We're going to build a robotic gait trainer for rehab clinics: a treadmill, support from above that takes part of the patient's weight, and a powered leg orthosis that moves hips and knees. It's for people after a stroke or spinal injury whose legs may give no help at all. Today two therapists move the legs by hand and tire in ten minutes. We expect to sell 60 a year. Patients weigh up to 135 kg, measure 370 to 450 mm from hip joint to knee joint, and are 300 to 440 mm wide at the hips. They walk at up to 2.5 km/h.

Patients arrive in wheelchairs up to 600 mm wide and must get onto the walking surface in them; chair and patient make up to 200 kg. From there we lift them to their feet, so the support needs at least 700 mm of travel. While they walk it should take any share up to 70 kg, and that share mustn't swing by more than 10 kg as the body rises and falls 50 mm. They need something to hold at 750 to 900 mm above the surface. A therapist sits on each side. Patient and staff must both be able to stop it, and if the power fails we must still be able to set the patient down.

The bay is 5 m long, 3.2 m wide and 3.1 m high, reached through a 1.4 m double door. The floor takes 1,200 kg of machine. There's one 230 V socket, good for 2,500 W. Operator and patient each get a screen, on VESA 100 mounts. Surfaces get wiped with disinfectant daily. Our shop mills, turns, welds, prints, cuts and folds sheet, and bends tube, and we have regular suppliers for castings, extrusions, forming, moulding, sewing, springs, electronics and coating.

The designer's answer:

**What the patient asks of the machine**

A 135 kg patient weighs 1,324 N. That load can hang from the support, stand on one slat or, if the support is slack, rest on the orthosis. Taking off 70 kg means 687 N in the support, varying by less than 98 N.

At 2.5 km/h I assume a stride of 1.6 s. The knee then bends 55 degrees in 0.4 s, which peaks near 216 deg/s; the hip peaks near 110 deg/s. A straight leg with its orthosis, about 28 kg centred 0.4 m below the hip, asks 28 × 9.81 × 0.4 × sin 37° = 66 Nm at the hip.

**Getting in from behind**

Handrails and therapists fill the sides, so the wheelchair comes in at the rear. The orthosis must hold the pelvis from the rear too. I therefore hang it on a gate that opens 150 degrees behind the far column and parks it beside the ramp. An orthosis fixed to the columns would block the only way in.

The deck is 350 mm high. A 1:12 ramp would be 4.2 m long and wouldn't fit a 5 m bay with the treadmill. The ramp falls at 9.8 degrees instead, with 820 mm between its sides. Chair and patient, at 200 kg, then need 200 × 9.81 × sin 9.8° = 334 N of push, which is work for two helpers.

**Carrying the weight evenly**

A counterweight is the simple way to unload a walker. But 70 kg bobbing 50 mm at 1.25 steps a second adds about 108 N each way by inertia alone, more than the limit. I use four long tension springs, together 5.4 N/mm, on a carriage with a moving sheave. With 2:1 reeving the rope feels 5.4 / 4 = 1.35 N/mm, so 50 mm changes the relief by 68 N.

A ball screw shifts the springs' lower plate by 290 mm. That sets 290 × 5.4 / 2 = 783 N, or about 80 kg. While the patient walks, the controller also moves this plate up and down with the sheave, 25 mm a step, so that the springs keep their length.

A separate winch does the lifting. On its 44 mm rope radius the patient asks 1,324 × 0.044 = 58 Nm of a gear motor rated at 100 Nm. A hanging patient pulls 2.65 kN on the carriage, more than the springs' 2.1 kN, and takes it to its top stop. The drum therefore winds 1,200 mm of rope to give 800 mm of lift. Two hydraulic dampers catch the carriage after a fall; my estimate of 2.7 kN peak rope force is still to be tested. A lever under the head sheave stops the winch before the spreader reaches the sheave.

**A surface that rolls**

A belt sliding on a plate, with friction near 0.25, would drag 331 N under this patient. The gear motor's 7 Nm through 3.75:1 give 26 Nm at the drum, or 258 N at the belt. So 60 slats ride on toothed tracks over 106 ball-bearing rollers. At 28 mm pitch, each 56 mm slat always has two rollers a side.

One slat carrying the whole patient at mid-span sees 1,324 × 532 / 4 = 176 Nm. With its 20 mm rib the section modulus is about 1,890 mm³, which gives 93 MPa. A plain 7 Nm motor at 1,500 rpm would drive the belt at about 15 km/h, and only its controller would limit it. One fault there would drag the feet away, so I use a 1.4 Nm motor that can't pass 1,500 rpm even on full voltage, geared 5:1: the same pull, but 15 / 5 = 3 km/h. Its power-off brake of 2.5 Nm holds 2.5 × 5 × 3.75 / 0.102 = 460 N at the belt, more than the 334 N that helpers push with. That push puts 334 × 0.102 / 3.75 / 0.020 = 454 N on the ribbed belt at its 40 mm pulley; the tension that keeps it from slipping has to be worked out.

**Moving hips and knees**

Gear motors on the joint axes would stack motor and reducer outward, where the arms swing. I lay the hip's ball screw along the arm behind the hip and the knee's along the thigh, each with a 150 W motor beside it.

| | Hip | Knee |
|---|---|---|
| Lever | 55 mm | 52 mm |
| Belt teeth | 52:16 | 52:26 |
| Ratio, 4 mm lead | 281:1 | 163:1 |
| Rated, peak torque | 50, 280 Nm | 29, 160 Nm |
| Speed | 148 deg/s | 255 deg/s |

These hold in mid-range, before the tenth or so that screw and belt lose. With the hip flexed 45 degrees the screw's arm shrinks to 42 mm, leaving 38 Nm rated and 214 Nm peak. With the knee straight it is 40 mm, leaving 22 and 122 Nm. The 66 Nm at the hip is thus a short overload, and motor heating decides. Peak screw force is 280 / 0.055 = 5.1 kN, read by a 10 kN sensor.

Thigh and shank lengths are pinned in 10 mm steps as well as clamped, so they can't creep. The long pieces are milled from 7075-T6. The joints have no brakes: a leg hangs free when power goes. A step on the hip arm stops the lever half a degree past 45 degrees of flexion, as the buffer on the screw would do so only 6 degrees past it.

**Holding the pelvis upright**

The pelvis rises and falls but mustn't tip. A vertical slide would need long rails behind the patient; two 630 mm links, 365 mm apart, do it with eight ball bearings. Both hips at peak put 560 / 0.365 = 1.5 kN into the links.

A 1,160 N spring strut, 185 mm from the pivot, floats 1,160 × 185 / 630 = 341 N at the links' front end. If the patient rests on the frame with a slack rope, the strut's buffer takes about 1,324 × 616 / 171 = 4.8 kN; it is rated at 8 kN. A sudden load counts double, 9.6 kN, and a drop more still, as level links first fall 630 × sin 12° = 131 mm. That is too much: a stronger buffer with more travel must go in, and it and the links be worked out for that fall. Screw spindles set each hip side separately.

**Columns, boom and base**

Two columns carry a boom of 101.6 × 6.3 mm tube. The rope pulls on the boom's head with both its runs, so I take twice the patient's weight. If one tube of 70 × 5 mm bore all of that, 1.18 m out, it would see 2 × 1,324 × 1,179 / 15,500 = 201 MPa, against 235 MPa yield. A caught fall's 2.7 kN would make that 411 MPa, and even shared evenly by both tubes 205 MPa, too near yield. One of the larger tubes bears the whole fall with 2 × 2,700 × 1,179 / 42,300 = 150 MPa.

Welded as one, the base would be 2.5 by 1.8 m. It comes apart into a floor plate, two rails and a front bar, dowelled and screwed together in the room.

**Making sixty a year**

Injection moulds don't pay at this number. Frames are sawn tube and laser-cut plate, welded; cabinets are folded sheet; joints are milled and turned. The curved drive covers and cuffs are printed in PA12. Side panels are formed from ABS sheet, with 4 degrees of draft and 16 mm edges. Slats are the exception: 3,600 a year, about 2 km of profile, justify an extrusion die.

**Power, leads and stopping**

Legs 600 W, winch 400, relief 400, computers 200, screens 55 and belt about 180 W at walking speed make 1,835 W, or 2.3 kW at 80 % efficiency. Mains passes an isolation transformer.

One hybrid cable per leg twists along the gate's hinge axis and unplugs at the holder. Palm buttons on both rails, foot light barriers and an edge strip at the ramp act on one stop relay. It cuts the 24 V drives at once and the belt 0.5 s later, after braking. The gate latch acts on the same relay but stops only legs and belt, as the winch must lift patients from their chairs while the gate is open. A pull knob releases the winch brake by hand.

**Assembly and service**

Columns go onto the floor plate, then rails and front bar. The treadmill follows, with its tracks threaded round the drums and pinned shut, then the boom. The unloader is built on a bench, mounted and reeved. Ramp, rails, seats, gate and links come next, and the orthosis hooks in. Console, control cabinet and harness come last. The unloader's hood comes off while its front keeps the controls.

**Check against the brief**

The strap winch that the wheelchair needs isn't in the model below yet; it holds up the release.

- Patient of 135 kg: calculated for winch, boom and slats; missed by the strut's buffer if the patient drops, until a stronger one is drawn; the rest of the load path and the caught fall are to be tested.
- Hip to knee 370 to 450 mm: met, 350 to 470 mm.
- Hips 300 to 440 mm: the frame gives 270 to 490 mm between pads. At 300 mm the thigh cuffs' centres are 160 mm apart and the shells need 162 before any gap, so these cuffs suit hips from 325 mm. For slighter patients each machine needs a second pair of cuffs in the calf size, which isn't in the model yet. Their shells need 2 × 63 = 126 mm: with them the width is met by calculation, and how they hold a thigh is to be tested. Very thick thighs in the 156 mm shell are to be tested.
- 2.5 km/h: joint speeds met by calculation; the hip's mean torque over a stride is to be worked out against its rating, and motor heating to be tested.
- Relief of 70 kg within 10 kg: the range is met with 80 kg. The springs alone swing by 7 kg; friction comes on top and is to be tested. At 2 % in each fixed sheave and 1 % in the moving one it adds 2 × 0.05 × 687 = 69 N, so 14 kg in all, too much. The ball screw therefore follows each step to cancel the springs' swing, which leaves 7 kg: met by calculation. Its motor then works at 2 × 687 / 1,470 = 93 % of its rated force, so its lag and heating are to be tested.
- Lift of 700 mm: met, 800 mm of travel, also while the gate is open for a chair. Its latch stops only belt and legs, and the brake on the belt's motor holds the treads still under chair and feet, provided that the ribbed belt grips.
- Wheelchair of 600 mm: it passes, with 660 mm between post flanges but only 10 mm a side between the seats. The treads are 556 mm wide, so the widest chair's tyres run near their edge, which is to be tested. 200 kg: 79 MPa if one ramp rib bears it all; the last half metre has no rib and is to be tested. The slope, with 19 degrees over the last 80 mm, is my trade-off for length. A chair can roll back or tip there, so safe entry is missed until a strap winch on the front bar draws it up by its frame and holds it, while both helpers keep it from tipping. That leaves no hand for a crank, so the winch needs a motor; its feed and switch, its post through the front beam's cover and hooks for different chairs have to be worked out.
- Handholds at 750 to 900 mm: met, 655 to 1,015 mm.
- Seats on both sides and VESA 100: met, with two seats and 100 mm hole squares behind both screens.
- Stops: met for the therapists, with a button 0.26 m along the rail from each seat's middle. Missed for the operator, as the nearest button is 1 m from the console's pole: a third one must be added there. With the patient's shoulder 0.4 m above the rail and 0.2 m inside it, a 0.6 m arm reaches √(0.6² − 0.4² − 0.2²) = 0.40 m ahead. The buttons therefore lie 0.3 m ahead of the hips: met by calculation, and a small patient's reach is to be tested.
- Lowering without power: provided, to be tested.
- Bay of 5 × 3.2 × 3.1 m: the machine fits, 4.2 m long, 2.7 m wide with the gate open, 2.76 m high. The 0.8 m left behind the ramp is too short for a chair, so that end must stay open. Whether it can is a question to the buyer; until it's answered, a chair's way to the ramp isn't assured.
- Door of 1.4 m: met; the boom is the bulkiest piece, 1.22 m across its smallest side.
- Mass up to 1,200 kg: about 1,050 kg, plus some 15 kg for the strap winch: met by estimate.
- 2,500 W: not shown. The 2.3 kW leave only 8 %, on an assumed efficiency; the losses of motors, amplifiers, supply and transformer have to be worked out from their data, and short peaks are to be tested.
- Disinfectant: pads are skinned foam and most frames painted; paint, bare aluminium and webbing are to be tested.

design.py (build123d, millimetres) builds the pieces and their assembly, and ends with product, the parts list, where each made piece names the folder of its shop programs. Its other words: bodies: what moves as one, the first standing still; joins: how the copies of a body hold; joints: a tree, each at 0 in the pose drawn; stops: copies that meet at the end of a range; loops: pins that close a linkage; couples: gears, screws, belts and cables; followers: pushed along until they touch; springs: their two ends; cables: drawn only; order: each copy with the way it comes from, and how far; show: about six seconds of the product at work; bends: pressed aside as the other moves; carries: the load of its use; yearly: how many are made in a year; spec: the ratings, loads, sizes and flows of such a product; drives: what moves each axis; tools: tool points with their payload. Part 1 of 8:

FILE: design.py
"""Treadmill gait trainer: slat treadmill, rope unloader and a leg orthosis with four ball screw drives."""

import itertools
import math
from collections import defaultdict
from contextlib import contextmanager

from build123d import *


def polar(radius, angle, centre=(0, 0)):
    return centre[0] + radius * math.cos(math.radians(angle)), centre[1] + radius * math.sin(math.radians(angle))


def heading(a, b):
    return math.degrees(math.atan2(b[1] - a[1], b[0] - a[0]))


def both(size):
    return -size, size


def grid(xs, ys, zs=0):
    """Every point that the given coordinates make."""
    return list(itertools.product(*(v if isinstance(v, (tuple, list, range)) else [v] for v in (xs, ys, zs))))


# ======== Sizes

X, Y, Z = Vector(1, 0, 0), Vector(0, 1, 0), Vector(0, 0, 1)
CUT = Mode.SUBTRACT
SIDES = {"left": -1, "right": 1}  # the patient faces -x
LEAD_IN = 0.5
SQUARE_TUBE = (50, 50, 4)  # of gate posts and spreader
PITCH = {3: 0.5, 4: 0.7, 5: 0.8, 6: 1, 8: 1.25, 10: 1.5, 12: 1.75, 16: 2}  # ISO 261
CLEAR = {3: 3.4, 4: 4.5, 5: 5.5, 6: 6.6, 8: 9, 10: 11, 12: 13.5}  # ISO 273
HEAD = {3: 5.5, 4: 7, 5: 8.5, 6: 10, 8: 13, 10: 16, 12: 18}  # ISO 4762
SOCKET = {3: 2.5, 4: 3, 5: 4, 6: 5, 8: 6, 10: 8, 12: 10}
BUTTON = {3: 5.7, 4: 7.6, 5: 9.5, 6: 10.5, 8: 14}  # ISO 7380
SUNK = 2.24  # ISO 10642 head over thread
SHOULDERS = (16, 20, 25, *range(30, 101, 10))  # ISO 7379
NUT = {5: (4.7, 6.2, 8), 6: (5.2, 7, 10), 8: (6.8, 9.2, 13), 10: (8.4, 11.4, 16)}  # ISO 7040: hexagon's height, whole height, flats
COLLARS, MAGNET = {20: (42, 15, 5, 12), 25: (45, 12, 4, 16)}, (15, 3)  # outside, width, screw and its length
BEARINGS = {"6201": (12, 32, 10), "NA4902": (15, 28, 14), "6205": (25, 52, 15), "7905": (25, 42, 9)}  # ISO 15
PIVOT_WASHER, PEEL_SHIM = (13, 24, 2.5), (12.1, 18, 3)  # ISO 7089; the shim is peeled to fill what welding leaves of its gap
SMALL_WASHER = (4.3, 9, 0.8)  # ISO 7089
BUFFER_RING = (14, 26, 6)  # rubber
PANEL_HOLE, SOCKET_COLLAR, PLUG_L = 16.2, (20, 8), 40  # of switches and connectors with a thread M16x1
SAFETY_SENSOR, SENSOR_GAP, SENSOR_WALL = (12, 45), 1, 20  # inductive, M12x1
STEEL, SHEET, STAINLESS, ALU = "mild steel S235", "steel DC01", "stainless steel 304", "aluminium 6061-T6"
WHITE, SHELL, BLACK_CLOTH = "#e9e6da paint", "#f0eee4 paint", "black fabric"

# Base, towers and boom
BASE_X, BASE_Y, BASE_RAIL = (-850, 860), 450, (80, 30)
FRONT_BAR, FRONT_BAR_X = (180, 1030), -940
RAIL_LUG, RAIL_SCREW_X, RAIL_DOWEL_X, RAIL_DOWEL = (210, 50), 65, 185, (16, 40)  # the base comes apart to pass a door
FLOOR_T = 20
FLOOR_PLATE = [(BASE_X[1], -945, 5), (1085, -945, 5), (1085, -520), (1280, 480), (1280, 660), (1500, 660, 5), (1500, 900, 5), (1060, 900, 5), (1060, 500), (BASE_X[1], 500)]  # under the ramp
TOWER, TOWER_TOP, CAP_T = (200, 120, 8), 1560, 20
TOWER_FOOT = FLOOR_T + CAP_T
TOWER_H = TOWER_TOP - 2 * CAP_T - TOWER_FOOT
NEAR_TOWER, FAR_TOWER = (965, -600), (1170, 600)
FLANGE_SCREWS = grid(both(72), both(32), CAP_T)
BOOM_D, BOOM_WALL, BOOM_BEND = 101.6, 6.3, 205
BOOM_Z, BOOM_SHOULDER_Z, BOOM_HEAD_X, BOOM_Y = 2700, 2480, (10, 630), 280
HEAD_PLATE_X, HEAD_PLATE_T, EYE_X = (BOOM_HEAD_X[0], 590), 12, 555
BOOM_INLET, TOWER_OUTLET = (380, BOOM_Y - BOOM_D / 2, BOOM_Z), (FAR_TOWER[0], FAR_TOWER[1] - TOWER[1] / 2, 80)  # the rope trip's lead runs inside the far column
SOCKET_AT, SOCKET_TUBE, SOCKET_H, SOCKET_SCREWS_Z = (FRONT_BAR_X, -450), (68, 50.3), 160, (65, 135)
SOCKET_FLOOR, CONSOLE_TERMINALS, CONSOLE_TERMINALS_Y, BEAM_INLETS = 45, (150, 40, 30), -150, grid(92, both(350), 80)
BEAM_T, BEAM_SCREWS_Y = 2, (-400, 0, 400)
BEAM_SECTION = [(92, 32), (92, 128, 2), (38, 197, 2), (-38, 197, 2), (-92, 128, 2), (-92, 3)]
BEAM_SPARE_Y, BEAM_END_PLUG = 400, (-62, 135)  # plugged holes for a second pole and more cables

# Treadmill
DECK, DRUM_X, DRUM_Z = 350, (-725, 755), 233
COVER_R, FOOTBOARD_T, FOOTBOARD_Y = DECK - DRUM_Z, 2, (281, 450)
PANEL_DEPTH, PANEL_EDGE, PANEL_T, PANEL_SEAM = 22, 16, 3.1, 0.5
PANEL_SCREWS_X, PANEL_SCREW_Y, PANEL_BLOCK = (-715, 0, 715), 430, (24, 25)
FOOTBOARD_SCREWS, SKIRT_X, SKIRT_Z, SKIRT_T = grid(both(715), 360), (-104, 637), (95, 125), 4
CHASSIS_Y, CHASSIS_T, CHASSIS_R = 283, 8, 113
LEDGE_X, LEDGE_W, LEDGE_T = (-725, 750), 155, 12
LEDGE_Z = DECK - FOOTBOARD_T - LEDGE_T
CROSS_MEMBER, CROSS_MEMBER_X, CROSS_MEMBER_Z = (60, 60, 4), (-520, -120, 300), 215
SKID, SKID_X, SKID_Y, SKID_SCREWS_X = (70, 40, 4), (-705, 745), 430, both(540)
LEG, LEG_X, LEG_Y = (80, 40, 4), (-655, 660), 424
SKID_TOP = BASE_RAIL[1] + SKID[1]
WHEEL_R, WHEEL_W, WHEEL_TEETH, WHEEL_Y, WHEEL_BORE, WHEEL_FLANGE = 100.4, 30, 32, 237, 30, (104, 3)
TOOTH_GAP, TOOTH_GAP_ANGLE, TOOTH_GAP_R = (12.6, 7), 50, 3.2  # T20 to DIN 7721-2
TRACK_W, TRACK_Y = 50, 251  # its inner half is toothed, and its smooth outer half runs on the rollers
TRACK_JOINT_X, TRACK_PIN, TRACK_FINGERS = (710, 720, 730), 2, range(-20, 21, 10)  # the belt is laid round the wheels open, and its fingers are pinned
WHEEL_KEY = (8, 7, 18)  # DIN 6885 A
TRACK_T, SLATS, SLAT, SLAT_L, TREAD_T = 5, 60, (56, 12), 556, 5
SLAT_RIB = (8, 430, 20)
SLAT_VOIDS = [((a, b), (2, SLAT[1] - 2)) for a, b in ((-26, -5), (5, 26))]
ROLLER_D, ROLLER_W, ROLLER_STUD, ROLLER_X = 26, 20, 20, range(-713, 744, 28)  # a slat always rests on two a side
GUIDE_ROLLER_X, GUIDE_FLANGE = ROLLER_X[1::5], (34, 3)
ROLLER_Z = DRUM_Z + WHEEL_R - ROLLER_D / 2
DRUM_HOUSING, DRUM_HOUSING_SCREWS, DRUM_SLOT = (100, 20), list(itertools.product(both(20), both(33))), 44
DRIVE_Y, DRIVE_W, DRIVE_PULLEYS = 312, 26, (40, 150)
RIBS, RIB_PITCH, RIB_ANGLE, RIB_DEPTH, RIB_ROOT = 8, 2.34, 40, 2.2, 0.4  # PJ to ISO 9982
PULLEY_KEY_Y = DRIVE_Y + 9
BELT_MOTOR_X, BELT_MOTOR, BELT_MOTOR_PILOT, BELT_MOTOR_SHAFT = 517, (110, 230), 80, 19
BELT_MOTOR_Z, BELT_MOTOR_SCREWS = 225, [polar(65, 45 + 90 * k) for k in range(4)]
MOTOR_SLIDE, TAKE_UP, HEAVY_WASHER, SHAFT_DISC = 12, 6, (8.4, 21, 4), (8.4, 34, 4)  # each way; the ribbed belt's path goes from 764 to 811
JACK_BLOCK, JACK_X = (20, 30), DRUM_HOUSING[0] / 2 + TAKE_UP + 2  # behind each take-up housing
GUARD_X, GUARD_Y, GUARD_Z, GUARD_T, GUARD_SCREWS = (433, 800), 374, 135, 2, grid((460, 720), 388)
CHASSIS_EARTH, BASE_EARTH = (335, 275), (885, 455)
BELT_CONTROLLER_AT, BELT_CONTROLLER = (90, 220), (200, 110, 90)
EAR, EAR_T = 10, 4.5  # the mounting ears of bought electrical units

# Unloader, measured from the axis of its carriage
UNLOADER = (985, -780)
TOWER_FACE = NEAR_TOWER[1] - TOWER[1] / 2 - UNLOADER[1]
BACK_T, BACK_SCREWS, SHELF_Z, SHELF_T = 12, grid(both(38), (228, 1085)), (170, 1125), 12
SHELF_X, SHELF_Y, SHELF_WAY = (-85, 98), (-150, TOWER_FACE - BACK_T), (70, -122)
TERMINALS, UNLOADER_TERMINALS = (56, 40, 30), (68, 60)
GUIDE_X, GUIDE_D, GUIDE_BUSH = both(62), 20, (26, 45)
GUIDE_L = SHELF_Z[1] - SHELF_Z[0] - SHELF_T - PEEL_SHIM[2]
SLIDE_PLATE_T, SPRING_PLATE_Z, PULLEY_PLATE_Z, RELIEF_RANGE, CARRIAGE_TRAVEL = 15, 355, 870, (-130, 160), 100
MAIN_SPRINGS, SPRING_HOOK_Z = grid(both(41), both(64)), 24.9  # together 5.4 N/mm; at most 525 N each
MAIN_SPRING = (75, 6, PULLEY_PLATE_Z - SPRING_PLATE_Z - SLIDE_PLATE_T - 2 * SPRING_HOOK_Z)
RELIEF_SCREW, RELIEF_NUT, RELIEF_NUT_SCREWS, RELIEF_MOTOR_SCREWS = (16, 420), (28, 32), grid(0, both(20)), grid(both(24.5), both(24.5))
ROPE_D, ROPE_R, SHEAVE_W, SHEAVE_GAP, SHEAVE_Z, SHEAVE_CHEEK_T, SHEAVE_CHEEK_SCREWS = 8, 45, 24, 30, 940, 10, both(24)
WINCH_R, WINCH_Z, WINCH_FACE, WINCH_SCREWS = 44, 1245, -36, grid((-74, -46), (-42, 20))
WINCH_Y = -ROPE_R - WINCH_R
GEAR_HEAD, WINCH_MOTOR_RISE = ((-50, 62), both(50)), 15
DRUM_SCREW_Z, ROPE_TURNS, ROPE_PITCH = -22, 6, 8.5  # three turns stay on with all the rope paid out; it runs off within 4 degrees of its groove
BARREL_D, BARREL_Z, DRUM_FLANGE, DRUM_RELIEF = 86, (-16, 62), (104, 4), (79, 13)
ROPE_GROOVE, ROPE_GROOVE_ANGLE, ROPE_BED = 4.5, 60, WINCH_R - ROPE_D / 2  # its floor's width and radius
ROPE_STOP, ROPE_STOP_DEPTH, ROPE_STOP_WAY = (14, 20), 28, 145  # the sleeve on the rope's end, and its seat in the drum
ROPE_SEAT = (ROPE_STOP[0] + 0.5 - ROPE_D) / 2 / math.tan(math.radians(118 / 2))  # the drill's cone
ROPE_ENTRY = (ROPE_BED, 0, ROPE_TURNS * ROPE_PITCH)
PRESSURE_ROLLER, ROLLER_NECK, ROLLER_BOLT = (24, 79.5), (14, 10), (10, 90)
PRESSURE_ROLLERS = [polar(WINCH_R + (ROPE_D + PRESSURE_ROLLER[0]) / 2 + 0.5, a) for a in (25, 250)]  # they keep a slack rope in its groove
DAMPERS, DAMPER_THREAD, DAMPER_STROKE, DAMPER_CAP = [(55, -44), (-55, 44)], (24, 1.5), 50, (20, 12)  # they catch a falling patient over the pulley plate's last 50
DAMPER_Z = PULLEY_PLATE_Z + SLIDE_PLATE_T + CARRIAGE_TRAVEL - DAMPER_STROKE
DAMPER_L = SHELF_Z[1] + SHELF_T - 1 - DAMPER_Z
GAUGE, GAUGE_RODS_X, GAUGE_Z, GAUGE_L = (-14, 74), (-30, 20), 1550, 330
CABINET, CABINET_X, CABINET_T = [(TOWER_FACE, 1335), (-115, 1335), (-190, 1160), (-190, FLOOR_T + 2)], both(100), 2
CABINET_SCREWS = grid((-100, 60), [z + SHELF_T / 2 for z in SHELF_Z])
FRONT_TRAY, FRONT_DEPTH = [(TOWER_FACE, 1325), (-102, 1325), (-168, 1160), (-168, 40), (TOWER_FACE, 40)], 32
FRONT_BRACKET, FRONT_BRACKET_T, FRONT_BRACKET_SCREWS = ((CABINET_X[0] - FRONT_DEPTH + CABINET_T, -60), (26, 100)), 5, grid(-72, (40, 86))
FOOT_COVER, REMOTE_SOCKET_AT = (20, (60, 110, 205, 245)), (-119, 350)
SCALES = {"position": (27, 1020, both(CARRIAGE_TRAVEL), 25), "relief": (92, 378, RELIEF_RANGE, 29)}  # y, z, travel, pitch of the ticks
RELEASE_AT, DISPLAY, DISPLAY_AT, KEY_AT, FLAG_SCREWS, FLAG_T = (-120, 1042), (48, 24), (-66, 1260), (-146, 1102), both(18), 3
ROPE_X, COLUMN_BLOCK_Z, HEAD_BLOCK_Z, SPINE_X, SPINE_H, SPINE_SCREWS, SHIELD_T = 155, 2035, 2676, -127, 116, both(20), 5
KEEPER_D, KEEPER_X = 6, -ROPE_R - 9
TRIP_PIVOT, TRIP_BAR, TRIP_X, TRIP_LIFT = (50, -74), (28, 12), (-114, 46), 12  # the spreader's eye lifts this lever off its sensor, which stops the winch
TRIP_ROPE_X, TRIP_SENSOR = -ROPE_R - TRIP_PIVOT[0], (88, -70)
TRIP_STOPS = [polar((TRIP_BAR[1] + KEEPER_D) / 2, 90 - a, polar(x, -a, TRIP_PIVOT)) for a, x in ((0, 20), (TRIP_LIFT, TRIP_X[0] + 4))]
ROPE_RISE = (UNLOADER[0], UNLOADER[1] + ROPE_R)
ROPE_WAY = heading((ROPE_X, 0), ROPE_RISE)
SPINE_AT = polar(SPINE_X, ROPE_WAY, ROPE_RISE)

# Spreader and harness
SPREADER_Z, SPREADER_L, SPREADER_RANGE, RING = 2338, 470, (-180, 620), (16, 3.5)
HOIST_RANGE = [v + 2 * way for v, way in zip(SPREADER_RANGE, both(CARRIAGE_TRAVEL))]  # the winch also winds the rope that the pulley plate gives under a hanging patient, and takes from an empty harness
SPREADER_SLEEVE = (14, 2.5, SQUARE_TUBE[1] - SQUARE_TUBE[2])
HANGER_Y, HANGER, CARABINER = 172, (68, 120), (85, 32, 6)
VEST_X, VEST_Z, VEST_T, RISER_FEET = (-35, 285), (1410, 1660), 4, (-105, 54)
WEB_W, BUCKLE_Z, BUCKLE_BARS = 25, range(50, 250, 75), both(24)
SEWN_LAP, SEWN_EYE, SEAM, WEB_FOLDED, ADJUSTER_Z = 40, CARABINER[2] + 0.2, 0.1, 10, 1700
LEG_STRAP_W, LEG_STRAP_AT, LEG_STRAP_LEAN = 38, (90, 1480), 11
LEG_LOOP_DEPTH, LEG_LOOP_R, LEG_LOOP_ARC, GROIN_PAD = 325, 90, 68, (10, 50)
LEG_BUCKLE, LEG_BUCKLE_AT, LEG_BUCKLE_SLOTS = (50, 56), (-6, -150), both(22)
HANGER_Z = SPREADER_Z - SQUARE_TUBE[1] / 2 - 6 - RING[0]
RISER_Z = HANGER_Z - HANGER[1] - CARABINER[0] + CARABINER[1]

# Handrails, seats and ramp
POST_X, POST_Y, POST_TUBE, POST_H = both(630), 380, (50, 4), 545
POST_FLANGE, POST_SCREWS = (100, 8), [polar(39, 45 + 90 * k) for k in range(4)]
LOCK_HEAD, LOCK_SOCKET, LOCK_SCREW, LOCK_NOSE, LOCK_BACK, LOCK_SLIT = (60, 70), 28, (21, 36), (50, 40), 36, 2  # the lever's thread: over the post's top, and from its axis
LOCK_LEVER, LOCK_LEVER_BEND, LOCK_THREAD, LOCK_COLLAR = (62, 205), 18, 24, (12.1, 20, 10)
INNER_POST, INNER_POST_L, INNER_POST_TOP, RING_PITCH = (35, 5), 520, 1217, 30
RAIL_TRAVEL, RAIL_SWING = (DECK + POST_H + LOCK_HEAD[1] - LOCK_SOCKET - INNER_POST_TOP, 80), 90  # the cranks set the rails 760 to 980 apart
POST_GUIDE, POST_GUIDE_PIN = (INNER_POST[0] + 0.1, 41.4, INNER_POST_L + DECK + POST_H - INNER_POST_TOP - RAIL_TRAVEL[1]), 20  # it ends the travel under the lock head
RAIL_ARM, HANDRAIL_X, HANDRAIL_Z, HANDRAIL = (110, 40, 18), (-846, 632), 1290, (40, 2.5)
SADDLE, SWING_PIN, SADDLE_GRIP, SADDLE_SCREW = (26, 36), (4, 24), 15.9, 9  # the saddle turns on a shoulder bolt until its flank meets the pin
LOCK_TURN = {POST_X[0]: -110, POST_X[1]: -55}  # where the levers hang
STOP_X, STOP_LEAD_X, STOP_BASE = -178, -548, (88, 28)  # within a small patient's reach; the lead joins the rail ahead of the therapist
SEATS, SEAT_X, SEAT_Y, SEAT_D = {"left": 445, "right": 420}, -440, 455, 290
SEAT_POST, SEAT_POST_Y, SEAT_POST_H, SEAT_KNOB_Z = (35, 35, 4), 492.5, 305, 255
SEAT_FOAM, SEAT_BOARD_T, SEAT_STEM = 32, 8, (26, 200)
SEAT_FOOT, SEAT_FOOT_SCREWS = (260, 30, 10), (-30, 190, 90)  # the last is a knob
SEAT_STEPS, RIVET_NUT = range(69, 170, 25), (11, 16)
EYE_BEAM_X, EYE_BEAM_Y, EYE_BEAM = -700, 310, (34, 20, 14)
RAMP_X, RAMP_KNEE, RAMP_END, RAMP_SLOPE, RAMP_HALF, RAMP_T, MAT_T = 874, 1000, 2810, 9.8, 410, 4, 4
RAMP_TOP, RAMP_SIDE, RAMP_SIDE_X, RAMP_KERB, RAMP_SKIRT = DECK - MAT_T, 6, 778, 28, 76
MAT_STUD = (36, 1, 60)  # diameter, height, pitch
RAMP_LUG = (60, 40, 8)
RAMP_SCREWS = grid(960, both(RAMP_HALF + RAMP_SIDE + RAMP_LUG[1] / 2 + 5))
RAMP_RIB, RAMP_RIBS_X, RAMP_GRIP_X = (40, 40, 3), (RAMP_X + 20, 960, *range(1100, 2400, 320)), (2060, 2150)
SAFETY_EDGE, SAFETY_EDGE_Z, EDGE_WALL = (25, 15), DECK - 8.5, 1.5  # a stock profile; its hollow nose faces the nip, 3 clear of the treads
EDGE_RAIL, EDGE_FOOT, EDGE_BAR, EDGE_HALF, EDGE_SCREWS = (9, 8), 3, (10, 20), RAMP_HALF - 6, range(-360, 361, 180)  # depth and mouth of its C-rail

# Gate and parallelogram
HINGE, HINGE_Z, HINGE_PIN, LEAF_H, LEAF_R = (1360, FAR_TOWER[1]), (886, 1370), 16, 45, 17  # behind the far tower, so that the orthosis parks beside the ramp
LEAF_BACK, LEAF_FOOT = FAR_TOWER[0] + TOWER[0] / 2 - HINGE[0], (20, 88)
LEAF_SCREWS = grid(LEAF_BACK + LEAF_FOOT[0], both(33), -LEAF_H / 2)
GATE_POST, GATE_RAIL, GATE_Z, GATE_SWING = SQUARE_TUBE, (40, 60, 3), (720, 1500), 150
HINGE_POST, MIDDLE_POST, LATCH_POST = (1235, 445), (1375, 0), (1125, -575)
LEAF_ROOT = (HINGE_POST[0] + 20 - HINGE[0], HINGE_POST[1] + GATE_POST[1] / 2 - HINGE[1])
LEAF_WAY = heading((0, 0), LEAF_ROOT) - math.degrees(math.asin(LEAF_R / math.hypot(*LEAF_ROOT)))  # of the flank that meets the stop
GATE_STOP = polar(60, LEAF_WAY + GATE_SWING, polar(LEAF_R + HINGE_PIN / 2, LEAF_WAY + GATE_SWING + 90))
LATCH_Z, LATCH_T, LATCH_LIFT, LATCH_KNOB, LATCH_STOP = 1335, 6, 25, 62, 18
KEEPER, KEEPER_Z, KEEPER_SCREWS = LATCH_POST[0] - GATE_POST[0] / 2 - NEAR_TOWER[0] - TOWER[0] / 2, (-20, 130), (60, 110)
LATCH_REACH = GATE_POST[0] / 2 + KEEPER / 2
LATCH_NOSE, LATCH_PLAY, LATCH_FLAG, LATCH_SENSOR_Z = 10, 0.1, (26, 35), 32  # the sensor sees the flag only while the nose is right behind the pin
LATCH_BUFFER_Z, LATCH_SQUEEZE = 85, 0.6  # a buffer ring presses the shut gate against the hook
LATCH_SPRING, LATCH_SPRING_PINS, LATCH_SPRING_Z = (10, 1.2), ((36, -2), (12, -88)), 12  # 22 N pull the hook shut
LATCH_SPRING_L = math.dist(*LATCH_SPRING_PINS) + 5 + LATCH_SPRING[1]
LINK_L, LINK_W, LINK_H, LINK_TAIL, LIFT_RANGE = 630, 30, 34, 32, (-12, 86)
UPPER_PIVOT, LOWER_PIVOT = (1290, 1485), (1205, 1120)
CHEEK_GAP, CHEEK_T, LINK_SPACER = 50, 8, 4
LINK_EYE = (44, CHEEK_GAP - 2 * PEEL_SHIM[2])  # between the cheeks
FORK_L, FORK_GAP, FORK_W = 435, CHEEK_GAP + 2 * CHEEK_T + 8, CHEEK_GAP + 2 * (CHEEK_T + PEEL_SHIM[2] + LINK_SPACER + BEARINGS["6201"][2])
LINK_LOCK_X, LINK_LOCK_TAIL, LINK_LOCK_PIN, LINK_LOCK_STROKE = 80, 98, 10, 9  # it holds the sprung links while the orthosis is off
STOP_PIN = 12
LIFT_STOP = polar((LINK_H + STOP_PIN) / 2, -90 - LIFT_RANGE[1], polar(LINK_TAIL - 2, -LIFT_RANGE[1], UPPER_PIVOT))
STRUT_X, STRUT_Z, STRUT_EYE_Z = 1105, 770, 1446
STRUT_TUBE, STRUT_TUBE_Z, STRUT_ROD, STRUT_ROD_L = (42, 8), (-205, 390), 20, 550
STRUT_RETAINER = (8.4, 24, 2)  # it meets the bush just beyond the links' top stop, so that the strut comes out with its spring caught
TRUNNION = (56, CHEEK_GAP - 0.4, 40)
STRUT_SEAT, SPRING_GUIDE = (70, 10), (54, 195)  # flange and sleeve of the guide in each end of the spring
STRUT_SPRING, STRUT_CAP = (70, 7, 450), (70, 45)  # outside, wire, fitted length: 1160 N float the orthosis, and above 65 degrees hold it up against its stop
STRUT_SPRING_Z = STRUT_Z + TRUNNION[2] / 2 + STRUT_SEAT[1]
STRUT_CAP_Z = STRUT_SPRING_Z + STRUT_SPRING[2] + STRUT_SEAT[1]
STRUT_BUFFER, STRUT_BUFFER_Z = (STRUT_ROD + 0.5, 36, 32), STRUT_Z + STRUT_TUBE_Z[1] + 4  # the links' bottom stop: 4.8 kN under 135 kg
STRUT_SINK = STRUT_EYE_Z - STRUT_Z - (Vector(UPPER_PIVOT) + (Vector(STRUT_X, STRUT_EYE_Z) - Vector(UPPER_PIVOT)).rotate(Axis.Z, -LIFT_RANGE[0]) - Vector(STRUT_X, STRUT_Z)).length
CLEVIS_SCREWS, HANDLE_X, HANDLE = (-40, -26), 975, (200, 60)

# Holder and pelvic frame
HIP, LEG_PLANE, WIDTH_RANGE = (130, 1245), 235, (-50, 60)
HOLDER_PIVOTS = [(x - LINK_L, z) for x, z in (UPPER_PIVOT, LOWER_PIVOT)]
HOLDER = [(500, 1095, 8), (640, 1095, 30), (682, 1200, 40), (682, 1510, 22), (500, 1510, 8)]
HOLDER_STAYS, HOLDER_PINS, HOLDER_DROP = [(600, 1300), (600, 1460), (525, 1110)], [(520, 1200), (520, 1370)], 14
PULL_LOCK, CLAMP_WHEEL = (524, 1270), (605, 1225)
CROSS_X, CROSS_Z, CROSS_D, SPINDLE_Z, SPINDLE_NUT = 473, (1155, 1305), 25, 1355, (22, 24)
CARRIAGE, CARRIAGE_Z, CROSS_BUSH = (40, 50), (1125, 1378), 29
PELVIS_FRONT = CROSS_X - CARRIAGE[0] / 2
CROSS_HALF, END_PLATE_T = LEG_PLANE + WIDTH_RANGE[1] + CARRIAGE[1] / 2, 8
PAD_POST, PAD_POST_AT, PAD_POST_H, PAD_POST_SCREWS = (30, 20), (525, 14, 1400), 380, (20, 48)
PAD_Z, PAD_X, PAD, PAD_BAR_Y, PAD_BAR, PAD_BAR_X = 1575, 341, (140, 245), -14, (22, 2.8), (4, 225)
PAD_ROD, PAD_TRAVEL, PAD_LOCK, PAD_ROD_FLAT, PAD_COLLAR = (16, 160), 90, 59, 6, (38, 16)  # back pad and pelvic cushion each slide on such a rod; a lever's tip clamps it in its keyway
CUSHION, CUSHION_PLATE_T, CUSHION_SET, CUSHION_BLOCK = (160, 42, 25), 6, 25, (60, 40)  # its face lies 90 to 180 behind the hip axis
CUSHION_X, CUSHION_Z, CUSHION_SCREWS, WEB_T = 341, 1383, both(17), 2
SIDE_PAD = (76, 6)  # on the inner hip cover
BELT_TAPE, HIP_BELT_FRONT = (140, 40), -22
CHEST_BELT, BELT_PIVOTS, BELT_PIVOT = (96, (-158, 135), 95), grid(both(56), 20), (14, 28, 2)  # each half is 780 long and swivels sideways, so that they close round a chest of up to 1450
PARKING_STRAP, PARKING_STRAP_Z = (195, 180), CARRIAGE_Z[0] + 8  # closed round the thigh cuff's tube, it holds an unpowered leg back while the gate swings
SENSOR_BOX, SENSOR_BOX_AT, SENSOR_BOX_SCREWS = (114, 84, 50), (588, 1380), both(20)
BOARD, BOARD_SCREWS, BOARD_Z, LID_SCREWS = (90, 60, 1.6), grid(both(40), both(25)), 14, grid(both(51), both(36))
BOX_OUTLETS, BOX_CABLE_Z, BOX_WALL, LID_T = both(22), 35, 3, 1.5
TRUNK_PLUG_X, SENSOR_PLUGS_X, SENSOR_PLUG_Y = 30, (-28, -8), 18

# Legs, each in its own plane: X to the rear, Y up, the origin on the joint
HIP_POSE, KNEE_POSE = {"left": 37, "right": -3}, {"left": 39, "right": 17}
HIP_RANGE, KNEE_RANGE, THIGH_L, THIGH_RANGE, SHANK_TRAVEL = (-25, 45), (0, 75), 400, (350, 470), 40
RAIL_T, RAIL_D, LEG_T, RAIL_BEHIND, SLIDE_PLAY = 20, 26, 28, 35, 0.04
HUB_R, LEVER_TIP_R, JOINT_BORE = 19, 11, 14.98
JOINT_CHEEK, CHEEK_SCREWS, CHEEK_DOWEL, HIP_CHEEK_ANGLE = (24, 16), (43, 69), 56, -15
POT_SCREWS, POT_PILOT, POT_SHAFT, POT_PIN, POT_PIN_Z = grid(0, both(18.5)), (24, 1.5), (6, 23), (2, 14), 20
HIP_LEVER = polar(55, 90 + sum(HIP_RANGE) / 2)
KNEE_LEVER = polar(52, 180 - sum(KNEE_RANGE) / 2)
HIP_ANCHOR, KNEE_ANCHOR = (258, 65), (-52, 256)
ARM_END, ARM_SCREWS = PELVIS_FRONT - HIP[0], (-44, 22)
HIP_FLANK = sum(HIP_RANGE) / 2 - HIP_RANGE[1] - 0.5 + math.degrees(math.asin((HUB_R - LEVER_TIP_R) / math.hypot(*HIP_LEVER)))  # where the lever's flank faces, half a degree past full flexion
HIP_STEP = [(*polar(s, HIP_FLANK + 90, polar(HUB_R, HIP_FLANK)), 2) for s in (22, 33)]  # it stops that flank
HIP_ARM = [HIP_STEP[0], (29, -21, 3), (100, -45, 60), (160, -58, 60), (ARM_END, -58), (ARM_END, 35), (283, 35, 12), (271, 78, 12), (245, 78, 12), (226, -22, 25), (92, -22, 20), (74, -6, 12), HIP_STEP[1]]
THIGH_SCREWS, THIGH_TOP = (180, 220), 235
THIGH = [(-13, 34, 3), (24, 34, 8), (48, 58, 8), (48, THIGH_TOP, 2), (20, THIGH_TOP), (-40, 269, 12), (-65, 269, 12), (-65, 243, 12), (2, 205, 15), (2, 100, 20), (-13, 80, 10)]
SHANK_SCREWS, SHANK_RAIL, SHANK_RAIL_Y, SHANK_RAIL_X, SHANK_END = (-214, -189), (20, 12), (-328, -132), 38, -226
NUT_PLATE = (16, 8)
INDEX_HOLE, INDEX_SLEEVE = 8.1, (6.1, 8)  # the sleeve on each length knob locks in a row of holes along the rail's slot
INDEX_RUN_OUT = (INDEX_HOLE - 6) / 2
TICK, TICK_PITCH = (1.2, 0.3), 10
HIP_COVER = [(-73, 0), (-56, -48), (-8, -74), (42, -63), (88, -54), (132, -80), (188, -98), (252, -87), (294, -46), (304, 18), (284, 86), (215, 108), (95, 100), (5, 81), (-50, 55)]
KNEE_COVER = [(-62, 298), (-108, 286), (-136, 244), (-145, 175), (-135, 78), (-104, -8), (-64, -58), (-15, -72), (30, -50), (49, -3), (44, 55), (35, 115), (25, 175), (15, 240), (-14, 284)]
COVER_CROWN = [(0, 0), (9, 0.4), (18, 1.7), (26, 4.2), (33, 8), (39, 13.5), (42.6, 20.5), (44, 28)]  # height, and how far the outline has drawn in
COVER_WALL, COVER_DOME, COVER_VENTS_X, FINGER_GAP = 2.5, (38, 51), range(105, 156, 10), 30  # ISO 13854 asks 25 for a finger
HIP_COVER_SCREWS, KNEE_COVER_SCREWS, HIP_INLETS_X = [(165, -40), (250, 25)], [(1, 88), (-26, 233)], (205, 224)
CLAMP_X, CLAMP_W, CLAMP_H, CLAMP_SCREWS, CLAMP_ROD_Z, CUFF_ROD = (-10, 22), 46, 26, both(15.5), 13, (16, 140, 160)
CLAMP_SEAT, CLAMP_LEVER, CLAMP_SLIT = 6, (14, 15.5), 1.5
LIFTER_BLOCK, LIFTER_SCREWS, LIFTER_ROD_Z, LIFTER_ROD = (20, 36, 25), both(12), 9, (12, 175, 190)
THIGH_CLAMP, CALF_CLAMP, LIFTER_CLAMP, ANKLE_CLAMP = (12, 150), (19, -154), (19, -112), (SHANK_RAIL_X, -303)
SHANK_FRONT = 2 * CALF_CLAMP[0] - (SHANK_RAIL_X - SHANK_RAIL[0] / 2) - 1
CUFFS, CUFF_H, CUFF_IN, CUFF_PAD = {"Thigh": 78, "Calf": 60, "Ankle": 48}, 60, 120, 14  # these thigh cuffs suit pelvic widths from 325; a slighter patient gets the calf size there
CUFF_STRAP, CUFF_TAPE_W = (4, CUFF_H + 10, 340), 50
CUFF_ROD_WALL, SHIN_PAD_T, CUFF_TAPE_ARC = 2.5, 23, 156
CUFF_X, LIFTER_AHEAD = {"left": (RAIL_BEHIND, -17, 6), "right": (RAIL_BEHIND,) * 3}, {"left": 138, "right": 110}
EYELET, LIFTER_STEPS = (4, 3.2, 6), range(82, 140, 14)
LIFTER_STRAP, LIFTER_TAIL = 175, (14, 125)  # the buckle's eye is set 100 to 260 under the rod, for knees 420 to 570 high; the springs then lift the toes with 35 N
LIFTER_BUCKLE, LIFTER_BUCKLE_GAPS = (33, 50, 7), ((17, 28), (33, 44))
LIFTER_SPRING, SLING = (14, 1.5, 95), (90, 75, WEB_W)

# Ball screw drive, measured from its rear pivot
PIN, EYE_T, EYE_L, EYE_BORE, RACE = 8, 10, 28, 16, (12, 10.5)
FORCE_SENSOR, BALL_SCREW, BALL_NUT, BALL_LEAD = (20, 18), (12, 119), (20, 34), 4
SCREW_STOP, BUFFER = (13.8, 14), (18, 5)  # they meet the nut a few degrees outside the joint's range; a flexed hip meets its arm's step before
HOUSING_W, HOUSING_Z, HOUSING_WALL, HOUSING_SCREWS = 50, (108, 150), 12, grid(both(19.5), both(19.5))
NUT_BEARINGS_Z, SLEEVE_Z, GUIDE_THREAD = (123.5, 140.5), (123, 172), (20, 1.5)
PRELOAD_SHIM = (36.2, 41.8, 0.5)  # chosen so that the motor plate preloads the bearings
MOTOR, MOTOR_OFFSET, MOTOR_PILOT, MOTOR_PLATE_T, MOTOR_SCREWS = (40, 71), 48, 15, 6, grid(both(14), 0)
MOTOR_FLANGE_T, MOTOR_FLANGE_SCREWS = 4, grid(0, both(19.5))  # a key reaches these past pulley and belt
ENCODER, BELT_TAKE_UP, PULLEY_FLANGE = (32, 12), 1.5, (2.5, 1)
PULLEY_W, NUT_TEETH, MOTOR_TEETH = 11, 52, {"Hip": 16, "Knee": 26}  # HTD 3M

# Console
POLE, POLE_D, POLE_WALL, POLE_BENDS_Z, POLE_TOP = (-1113, -680), 50, 4, (325, 440), 1700
POLE_OUTLET, POLE_OUTLETS_Z = 20, (1000, 1225)
BRACKET_W, BRACKET_H, TRAY_REACH, TRAY_TURN, SCREEN_REACH = 70, 40, 330, 8, 55
TRAY, TRAY_Z, TRAY_T, TRAY_DEPTH, TRAY_SCREWS = (both(205), (130, 430)), 968, 2, 64, grid(0, (180, 300))
KEYBOARD, KEYBOARD_AT, KEYBOARD_SCREWS, KEY_PITCH = (380, 150, 8), (0, 300), grid(both(150), 0), 19
OPERATOR_SCREEN, PATIENT_SCREEN, SCREEN_T, BEZEL = (368, 296), (350, 228), 48, (17, 15, 31)  # bezel: sides, top, bottom
SCREEN_Z, VESA, VESA_T, VESA_SCREWS = 1352, grid(both(50), both(50)), 6, grid(0, both(11))  # VESA 100
PANE_ROOM = 1.5
GRILLE_X, SLEEVE_BAND, ARM_RING = range(70, 131, 5), (3, 22), (26, 1.5)
PENDANT_MAGNETS = (-100, 0, 100)
ARM_TURN, ARM_Z, ARM_HUB, ARM_W, ARM_L, ARM_RISE, ARM_SLEEVE = 17, 1600, 62, 50, 270, 62, (66, 80)
FOREARM_L, FOREARM_W, FOREARM_DROP, SCREEN_TILT, SCREEN_HEAD = 145, 30, 31, 3, (58, 40, 46)

# Control cabinet
CONTROL_AT, CONTROL, CONTROL_T = (1285, FAR_TOWER[1] + TOWER[1] / 2), (430, 238, 1130), 3
CONTROL_SCREWS, DOOR_SCREWS, CONTROL_OUTLETS = grid((-170, -60), CONTROL_T, (45, 1100)), grid(both(188), CONTROL[1], (80, 565, 1050)), grid(165, 0, (45, 1080))
INLET_AT, CLINCH_D, CONTROL_EARTH = (CONTROL[0] / 2, 110, 300), 6.4, (170, 0, 250)
SWITCH_AT, BREAKER_AT = (-CONTROL[0] / 2, 195, 960), (-CONTROL[0] / 2, 30, 675)
TRANSFORMER, FILTER, SUPPLY, AMPLIFIER, RELAY, COMPUTER = (200, 200, 160), (100, 60, 60), (150, 100, 170), (80, 90, 40), (45, 90, 100), (280, 120, 170)
FUSE_BLOCK, SHUNT = (45, 94, 70), (45, 94, 150)
CONTROL_UNITS = {"Transformer": [(0, 160)], "Mains filter": [(110, 330)], "Power supply": [(-100, 330)], "Current controller": [(x, z) for z in (455, 570) for x in (-130, 0, 130)], "Stop relay": [(-150, 690)], "Contactor": [(-50, 690), (50, 690)], "Target computer": [(-20, 830)], "Host computer": [(-20, 985)],
                 "Belt contactor": [(150, 690)], "Fuse block": [(-165, 210)], "Shunt regulator": [(-165, 110)]}
UNIT_SIZES = dict(zip(CONTROL_UNITS, (TRANSFORMER, FILTER, SUPPLY, AMPLIFIER, RELAY, RELAY, COMPUTER, COMPUTER, RELAY, FUSE_BLOCK, SHUNT)))


# ======== Places, sketches and features

def at(point, z=Z, x=None):
    """The place at point whose own Z runs along z."""
    return Plane(origin=point, x_dir=x, z_dir=z).location


def upright(x=0, y=0, z=0):
    """The place of a plate that stands along the machine: own X to the rear, own Y up."""
    return Pos(x, y, z) * Rot(90, 0, 0)


def spot(place, *point):
    return (place * Pos(*point)).position if point else place.position


def way_of(place, way=Z):
    return spot(place, *way) - spot(place)


def chain(corners, radii, closed):
    """Lines from corner to corner, joined by arcs of the given radii."""
    corners, ends = [Vector(c) for c in corners], []
    for k, (here, radius) in enumerate(zip(corners, radii)):
        if not radius:
            ends.append((here, None, here))
            continue
        back, on = ((corners[(k + step) % len(corners)] - here).normalized() for step in (-1, 1))
        half = math.radians(back.get_angle(on)) / 2
        reach, crown = radius / math.tan(half), radius / math.sin(half) - radius
        ends.append((here + back * reach, here + (back + on).normalized() * crown, here + on * reach))
    edges = []
    for k, (first, middle, last) in enumerate(ends):
        if middle is not None:
            edges.append(Edge.make_three_point_arc(first, middle, last))
        following = ends[(k + 1) % len(ends)][0]
        if (closed or k < len(ends) - 1) and (following - last).length > 1e-5:
            edges.append(Edge.make_line(last, following))
    return Wire(edges)


def outline(points):
    """The sketch inside the corners (x, y) or (x, y, radius)."""
    return Face(chain([p[:2] for p in points], [p[2] if len(p) > 2 else 0 for p in points], True))


def wrap(circles):
    """The sketch that a band encloses, laid anticlockwise round the circles (x, y, radius)."""
    pairs = list(zip(circles, circles[1:] + circles[:1]))
    ways = [heading(a, b) - math.degrees(math.acos((a[2] - b[2]) / math.dist(a[:2], b[:2]))) for a, b in pairs]
    edges = []
    for k, (a, b) in enumerate(pairs):
        if a[2]:
            turn = (ways[k] - ways[k - 1]) % 360 - (360 if a[2] < 0 else 0)
            edges.append(Edge.make_three_point_arc(*(polar(a[2], ways[k - 1] + turn * f, a) for f in (0, 0.5, 1))))
        edges.append(Edge.make_line(polar(a[2], ways[k], a), polar(b[2], ways[k], b)))
    return Face(Wire(edges))


def strip(points, thick):
    """The section of a folded sheet that lies left of the line through (x, y) or (x, y, inside radius)."""
    near, far = [], []
    for k, p in enumerate(points):
        ways = [heading(a, b) for a, b in zip(points[max(k - 1, 0):k + 1], points[max(k, 1):k + 2])]
        turn = (ways[-1] - ways[0] + 180) % 360 - 180
        radii = (0, 0) if len(p) < 3 else (p[2] + thick, p[2]) if turn > 0 else (p[2], p[2] + thick)
        near.append((*p[:2], radii[0]))
        far.append((*polar(thick / math.cos(math.radians(turn / 2)), ways[0] + turn / 2 + 90, p), radii[1]))
    return outline(near + far[::-1])


def panel(xs, ys, radius=0):
    return outline([(xs[0], ys[0], radius), (xs[1], ys[0], radius), (xs[1], ys[1], radius), (xs[0], ys[1], radius)])


def slot(a, b, width):
    return wrap([(*a, width / 2), (*b, width / 2)])


def pad(sketch, start, end, mode=Mode.ADD, plane=Plane.XY):
    """Extrudes a sketch between two heights over its plane."""
    extrude(plane.offset(start) * sketch, amount=end - start, dir=plane.z_dir, mode=mode)


def block(xs, ys, zs, radius=0, mode=Mode.ADD):
    pad(panel(xs, ys, radius), *zs, mode)


def box_tube(section, start, end):
    """Hollow section (width, depth, wall) along Z, EN 10219."""
    width, depth, wall = section
    block(both(width / 2), both(depth / 2), (start, end), 2 * wall)
    block(both(width / 2 - wall), both(depth / 2 - wall), (start, end), wall, CUT)


def bosses(diameter, points, way, length, mode=Mode.ADD):
    with Locations(*(at(p, way) for p in points)):
        Cylinder(diameter / 2, length, align=(Align.CENTER, Align.CENTER, Align.MIN), mode=mode)


def holes(diameter, points, way, depth):
    bosses(diameter, points, way, depth, CUT)


def sinks(diameter, points, way):
    """90 degree countersinks."""
    with Locations(*(at(p, way) for p in points)):
        depth = min(diameter / 2 - 1, 0.3 * diameter)
        Cone(diameter / 2, diameter / 2 - depth, depth, align=(Align.CENTER, Align.CENTER, Align.MIN), mode=CUT)


def seats(diameter, points, way, depth):
    """Bores H7 with a lead-in."""
    holes(diameter, points, way, depth)
    with Locations(*(at(p, way) for p in points)):
        Cone(diameter / 2 + LEAD_IN, diameter / 2 - LEAD_IN, 2 * LEAD_IN, align=(Align.CENTER, Align.CENTER, Align.MIN), mode=CUT)


def screw_holes(thread, points, way, depth, counterbore=0, sunk=False):
    holes(CLEAR[thread], points, way, depth)
    if counterbore:
        holes(HEAD[thread] + 1.5, points, way, counterbore)
    if sunk:
        sinks(SUNK * thread, points, way)


def spun(profile, mode=Mode.ADD):
    """Revolves the outline (radius, z) about Z."""
    revolve(Plane.XZ * outline(profile), Axis.Z, mode=mode)


def turned(steps, bores=(), start=0, edge=LEAD_IN):
    """A round piece along Z from steps and bores (diameter, length), with its edges chamfered."""
    def run(sizes):
        ends = [start, *(start + v for v in itertools.accumulate(length for _, length in sizes))]
        return [(d / 2, z) for (d, _), a, b in zip(sizes, ends, ends[1:]) for z in (a, b)]
    outer = run(steps)
    inner = run(bores) if bores else [(0, start), (0, outer[-1][1])]
    corners, profile = [Vector(p) for p in outer + inner[::-1]], []
    for k, here in enumerate(corners):
        back, on = corners[k - 1] - here, corners[(k + 1) % len(corners)] - here
        if here.X > 0 and on.cross(back).Z > 0 and min(back.length, on.length) > 2 * edge:
            profile += [here + back.normalized() * edge, here + on.normalized() * edge]
        else:
            profile.append(here)
    spun([(p.X, p.Y) for p in profile])


def bent(corners, radius, diameter, wall=0):
    """Sweeps a rod or tube through the corners."""
    start = Plane(origin=corners[0], z_dir=Vector(corners[1]) - Vector(corners[0]))
    section = Face(Wire.make_circle(diameter / 2, start), [Wire.make_circle(diameter / 2 - wall, start)] if wall else [])
    sweep(section, chain(corners, [0, *[radius] * (len(corners) - 2), 0], False))


def hexagon(flats, start, end, mode=Mode.ADD):
    pad(outline([polar(flats / math.sqrt(3), 60 * k) for k in range(6)]), start, end, mode)


def thread(d, start, end, male=False, pitch=None):
    """A thread of a bought unit, between two points or two heights on its axis."""
    start, end = ([0, 0, p] if isinstance(p, (int, float)) else list(p) for p in (start, end))
    return {"male": male, "d": d, "pitch": pitch or PITCH[d], "from": start, "to": end}


def tapped(d, points, way, depth):
    return [thread(d, Vector(p), Vector(p) + way * depth) for p in points]


# ======== Pieces

# ---- Standard parts

def make_cap_screw(d, length):
    with BuildPart() as p:
        turned([(d, length), (HEAD[d], d)], start=-length, edge=d / 12)
        hexagon(SOCKET[d], d / 2, d, CUT)
    return p.part


def make_button_screw(d, length):
    with BuildPart() as p:
        spun([(0, -length), (d / 2 - 0.4, -length), (d / 2, 0.4 - length), (d / 2, 0), (BUTTON[d] / 2, 0), (BUTTON[d] / 2, 0.08 * d), (0.37 * BUTTON[d], 0.43 * d, 0.6 * d), (0.36 * d, 0.55 * d), (0, 0.55 * d)])
        hexagon(0.6 * d, 0.2 * d, d, CUT)
    return p.part


def make_sunk_screw(d, length):
    with BuildPart() as p:
        spun([(0, -length), (0.4 * d, -length), (d / 2, 0.1 * d - length), (d / 2, (1 - SUNK) * d / 2), (SUNK * d / 2, 0), (0, 0)])
        hexagon(0.6 * d, -0.44 * d, 0, CUT)
    return p.part


def make_set_screw(d, length):
    with BuildPart() as p:
        turned([(d, length)], start=-length)
        hexagon(d / 2, -d / 2, 0, CUT)
    return p.part


def make_dowel(d, length):
    with BuildPart() as p:
        turned([(d, length)], edge=min(LEAD_IN, d / 10))
    return p.part


def make_insert(d, length):
    with BuildPart() as p:
        turned([(d + 1, length)], [(d, length)], start=-length)
    return p.part


def make_washer(d):
    with BuildPart() as p:
        turned([(2 * d, d / 5)], [(1.06 * d, d / 5)], edge=0.1)
    return p.part


def make_lock_nut(d):
    with BuildPart() as p:
        hexagon(NUT[d][2], 0, NUT[d][0])
        bosses(0.9 * HEAD[d], [(0, 0)], Z, NUT[d][1])
        holes(d, [(0, 0)], Z, NUT[d][1])
    return p.part


def make_thin_nut(d, flats, high):
    with BuildPart() as p:
        hexagon(flats, 0, high)
        holes(d, [(0, 0)], Z, high)
    return p.part


def make_safety_sensor():
    with BuildPart() as p:  # its face lies at the origin
        turned([SAFETY_SENSOR])
    return p.part


def make_shoulder_bolt(d, length):
    with BuildPart() as p:  # ISO 7379
        turned([(d - 2, d + 3), (d, length), (d + 6, d - 3)], start=-length - d - 3)
        hexagon(d / 2, 3, d, CUT)
    return p.part


def make_inner_ring(size):
    bore, outside, width = BEARINGS[size]
    with BuildPart() as p:
        turned([(bore + 0.32 * (outside - bore), width)], [(bore, width)], edge=0.3)
    return p.part


def make_outer_ring(size):
    bore, outside, width = BEARINGS[size]
    with BuildPart() as p:
        turned([(outside, width)], [(bore + 0.32 * (outside - bore) + 0.1, width)], edge=0.3)
    return p.part


def make_clamp_lever(d, length):
    with BuildPart() as p:
        turned([(d, length), (2.2 * d, 3 * d)], start=-length)
        pad(outline([(0, 1.6 * d), (7.5 * d, 4 * d, d / 3), (7.3 * d, 4.9 * d, d / 3), (0, 2.9 * d)]), *both(0.6 * d), plane=Plane.XZ)
    return p.part


def collar_thread(d):
    outside, width, screw, _ = COLLARS[d]
    return tapped(screw, [((d + outside) / 4, -1, width / 2)], -Y, 9)


def make_collar(d):
    outside, width, screw, _ = COLLARS[d]
    with BuildPart() as p:
        turned([(outside, width)], [(d, width)])
        block((0, outside), both(1), (0, width), mode=CUT)
        screw_holes(screw, [((d + outside) / 4, outside / 2, width / 2)], -Y, outside / 2, outside / 2 - 5)
        holes(screw, [((d + outside) / 4, 0, width / 2)], -Y, outside / 2)
    return p.part


def make_magnet():
    with BuildPart() as p:
        bosses(MAGNET[0], [(0, 0)], Z, MAGNET[1])
    return p.part


def make_knob(d, length):
    with BuildPart() as p:
        spun([(0, -length), (d / 2 - LEAD_IN, -length), (d / 2, LEAD_IN - length), (d / 2, 0), (d, 0), (d, d), (2 * d, 1.3 * d, d / 3), (2 * d, 2.8 * d, 0.7 * d), (0, 2.8 * d)])
    return p.part


def make_hole_plug(hole, wall):
    with BuildPart() as p:
        turned([(hole + 0.6, 2), (hole - 0.1, wall), (hole + 5, 2.5)], start=-wall - 2, edge=0.2)
    return p.part

def make_panel_socket():
    with BuildPart() as p:
        turned([(16, 8), SOCKET_COLLAR], [(0, 8), (14, SOCKET_COLLAR[1])], start=-8)
    return p.part


def make_cable_plug():
    with BuildPart() as p:
        turned([(14, SOCKET_COLLAR[1]), (20, 12), (17, PLUG_L - SOCKET_COLLAR[1] - 18), (13, 6)])
    return p.part


# ---- Base, towers and boom

def make_base_rail():
    with BuildPart() as p:
        block(BASE_X, both(BASE_RAIL[0] / 2), both(BASE_RAIL[1] / 2))
        holes(10, grid(SKID_SCREWS_X, SKID_Y - BASE_Y, BASE_RAIL[1] / 2), -Z, BASE_RAIL[1])
        for end, inward in zip(BASE_X, (1, -1)):
            screw_holes(12, [(end + inward * RAIL_SCREW_X, BASE_RAIL[0] / 2)], -Y, BASE_RAIL[0], sunk=True)
            holes(RAIL_DOWEL[0] + 0.1, [(end + inward * RAIL_DOWEL_X, -BASE_RAIL[0] / 2)], Y, RAIL_DOWEL[1] / 2 + 2)
    return p.part


def make_rail_lug():
    length, width = RAIL_LUG
    with BuildPart() as p:
        block((0, length), both(BASE_RAIL[1] / 2), (-width, 0))
        holes(12, [(RAIL_SCREW_X, 0)], -Z, 30)
        holes(RAIL_DOWEL[0], [(RAIL_DOWEL_X, 0)], -Z, width)
    return p.part


def make_front_bar():
    with BuildPart() as p:
        block(both(FRONT_BAR[0] / 2), both(FRONT_BAR[1] / 2), (0, BASE_RAIL[1]))
        holes(5, grid(-FRONT_BAR[0] / 2, BEAM_SCREWS_Y, BASE_RAIL[1] / 2), X, 14)
        holes(5, [(0, y, BASE_RAIL[1]) for y, *_ in ears(CONSOLE_TERMINALS, CONSOLE_TERMINALS_Y)], -Z, 12)
    return p.part


def make_floor_plate():
    with BuildPart() as p:
        pad(outline(FLOOR_PLATE), 0, FLOOR_T)
        holes(8, [*RAMP_SCREWS, BASE_EARTH], Z, FLOOR_T)
        screw_holes(12, [(x + u, y + v) for x, y in (NEAR_TOWER, FAR_TOWER) for u, v, _ in FLANGE_SCREWS], Z, FLOOR_T, sunk=True)
    return p.part


def make_near_tower():
    width, depth, wall = TOWER
    with BuildPart() as p:
        box_tube(TOWER, TOWER_FOOT, TOWER_FOOT + TOWER_H)
        holes(8, [(UNLOADER[0] - NEAR_TOWER[0] + x, -depth / 2, z) for x, z, _ in BACK_SCREWS], Y, wall)
        holes(8, [(width / 2, LATCH_POST[1] - NEAR_TOWER[1], LATCH_Z + z) for z in KEEPER_SCREWS], -X, wall)
    return p.part


def make_far_tower():
    width, depth, wall = TOWER
    with BuildPart() as p:
        box_tube(TOWER, TOWER_FOOT, TOWER_FOOT + TOWER_H)
        holes(10, [(width / 2, y, level + z) for level in HINGE_Z for _, y, z in LEAF_SCREWS], -X, wall)
        holes(POLE_OUTLET, [(0, -depth / 2, TOWER_OUTLET[2])], Y, wall)
        holes(8, [(CONTROL_AT[0] - FAR_TOWER[0] + x, depth / 2, FLOOR_T + z) for x, _, z in CONTROL_SCREWS], -Y, wall)
    return p.part


def make_tower_cap():
    with BuildPart() as p:
        block(both(TOWER[0] / 2), both(TOWER[1] / 2), (0, CAP_T), 2 * TOWER[2])
        holes(12, FLANGE_SCREWS, -Z, CAP_T)
        holes(30, [(0, 0)], Z, CAP_T)  # cable way
    return p.part


def make_column_flange():
    with BuildPart() as p:
        block(both(TOWER[0] / 2), both(TOWER[1] / 2), (0, CAP_T), 2 * TOWER[2])
        holes(BOOM_D + 0.4, [(0, 0)], Z, CAP_T)
        screw_holes(12, FLANGE_SCREWS, -Z, CAP_T, sunk=True)
    return p.part


def boom_line(tower):
    side = math.copysign(BOOM_Y, tower[1])
    corners = [(*tower, TOWER_TOP - CAP_T + 2), (*tower, BOOM_SHOULDER_Z), (BOOM_HEAD_X[1], side, BOOM_Z), (BOOM_HEAD_X[0], side, BOOM_Z), (BOOM_HEAD_X[0], 0, BOOM_Z)]
    return [Vector(c) - Vector(*tower, TOWER_TOP) for c in corners]


def make_near_boom_tube():
    with BuildPart() as p:
        bent(boom_line(NEAR_TOWER), BOOM_BEND, BOOM_D, BOOM_WALL)
    return p.part


def make_far_boom_tube():
    with BuildPart() as p:
        bent(boom_line(FAR_TOWER), BOOM_BEND, BOOM_D, BOOM_WALL)
        holes(POLE_OUTLET, [Vector(BOOM_INLET) - Vector(*FAR_TOWER, TOWER_TOP) + Y * BOOM_D / 2], -Y, BOOM_D)
    return p.part


def make_head_plate():
    front, rear = HEAD_PLATE_X
    with BuildPart() as p:
        pad(outline([(front - 5, -BOOM_Y - 5, BOOM_BEND + 5), (rear, -BOOM_Y - 5, 10), (rear, BOOM_Y + 5, 10), (front - 5, BOOM_Y + 5, BOOM_BEND + 5)]), 0, HEAD_PLATE_T)
        holes(12, [(EYE_X, 0)], Z, HEAD_PLATE_T)
    return p.part


def make_rescue_eye():
    with BuildPart() as p:
        turned([(12, HEAD_PLATE_T), (34, 12)], start=-HEAD_PLATE_T)
        with Locations(upright(z=30)):
            Torus(19, 5)
    return p.part


def make_console_socket():
    with BuildPart() as p:
        turned([(SOCKET_TUBE[0], SOCKET_H)], [(44, SOCKET_FLOOR), (SOCKET_TUBE[1], SOCKET_H - SOCKET_FLOOR)])
        holes(25, [(0, 0, SOCKET_FLOOR / 2)], Y, SOCKET_TUBE[0])  # cable way
        holes(8, grid(0, 0, SOCKET_SCREWS_Z), X, SOCKET_TUBE[0])
    return p.part


def key_holes():
    """Where a key reaches the pole's set screws through the beam cover's rear wall and slope."""
    low, high = BEAM_SECTION[1:3]
    return at((low[0], BASE_RAIL[1] + SOCKET_SCREWS_Z[0], -SOCKET_AT[1]), X), at(((low[0] + high[0]) / 2, (low[1] + high[1]) / 2, -SOCKET_AT[1]), polar(1, heading(low, high) - 90))


def make_beam_cover():
    with BuildPart() as p:
        pad(strip(BEAM_SECTION, BEAM_T), *both(FRONT_BAR[1] / 2 + 1))
        holes(POLE_D + 2, grid(0, BEAM_SECTION[2][1], (-SOCKET_AT[1], -BEAM_SPARE_Y)), -Y, BEAM_T)
        for place in key_holes():
            holes(PANEL_HOLE, [spot(place)], -way_of(place), BEAM_T)
        holes(50, [(x, z, y) for x, y, z in BEAM_INLETS], -X, BEAM_T)
        screw_holes(5, grid(BEAM_SECTION[-1][0], BASE_RAIL[1] / 2, BEAM_SCREWS_Y), X, BEAM_T)
    return p.part


def make_beam_end():
    with BuildPart() as p:
        pad(outline([(BEAM_SECTION[0][0], BEAM_SECTION[-1][1]), *((x, z, 2 * BEAM_T) for x, z, _ in BEAM_SECTION[1:-1]), BEAM_SECTION[-1]]), *both(BEAM_T / 2))
        holes(PANEL_HOLE, [(*BEAM_END_PLUG, -BEAM_T / 2)], Z, BEAM_T)
    return p.part


# ---- Treadmill

def ears(size, x=0, y=0, z=0):
    """Where the two screws of an electrical unit go."""
    return [(x + s * (size[0] / 2 + EAR), y, z) for s in both(1)]


def make_case(size):
    with BuildPart() as p:
        block(both(size[0] / 2), both(size[1] / 2), (0, size[2]), 3)
        block(both(size[0] / 2 + 2 * EAR), both(EAR), (0, EAR_T), 3)
        screw_holes(5, ears(size), Z, EAR_T)
        block(both(size[0] / 2 - 6), (-size[1] / 2 + 4, -size[1] / 2 + 20), (size[2], size[2] + 10), 1)  # row of keyed plugs
    return p.part
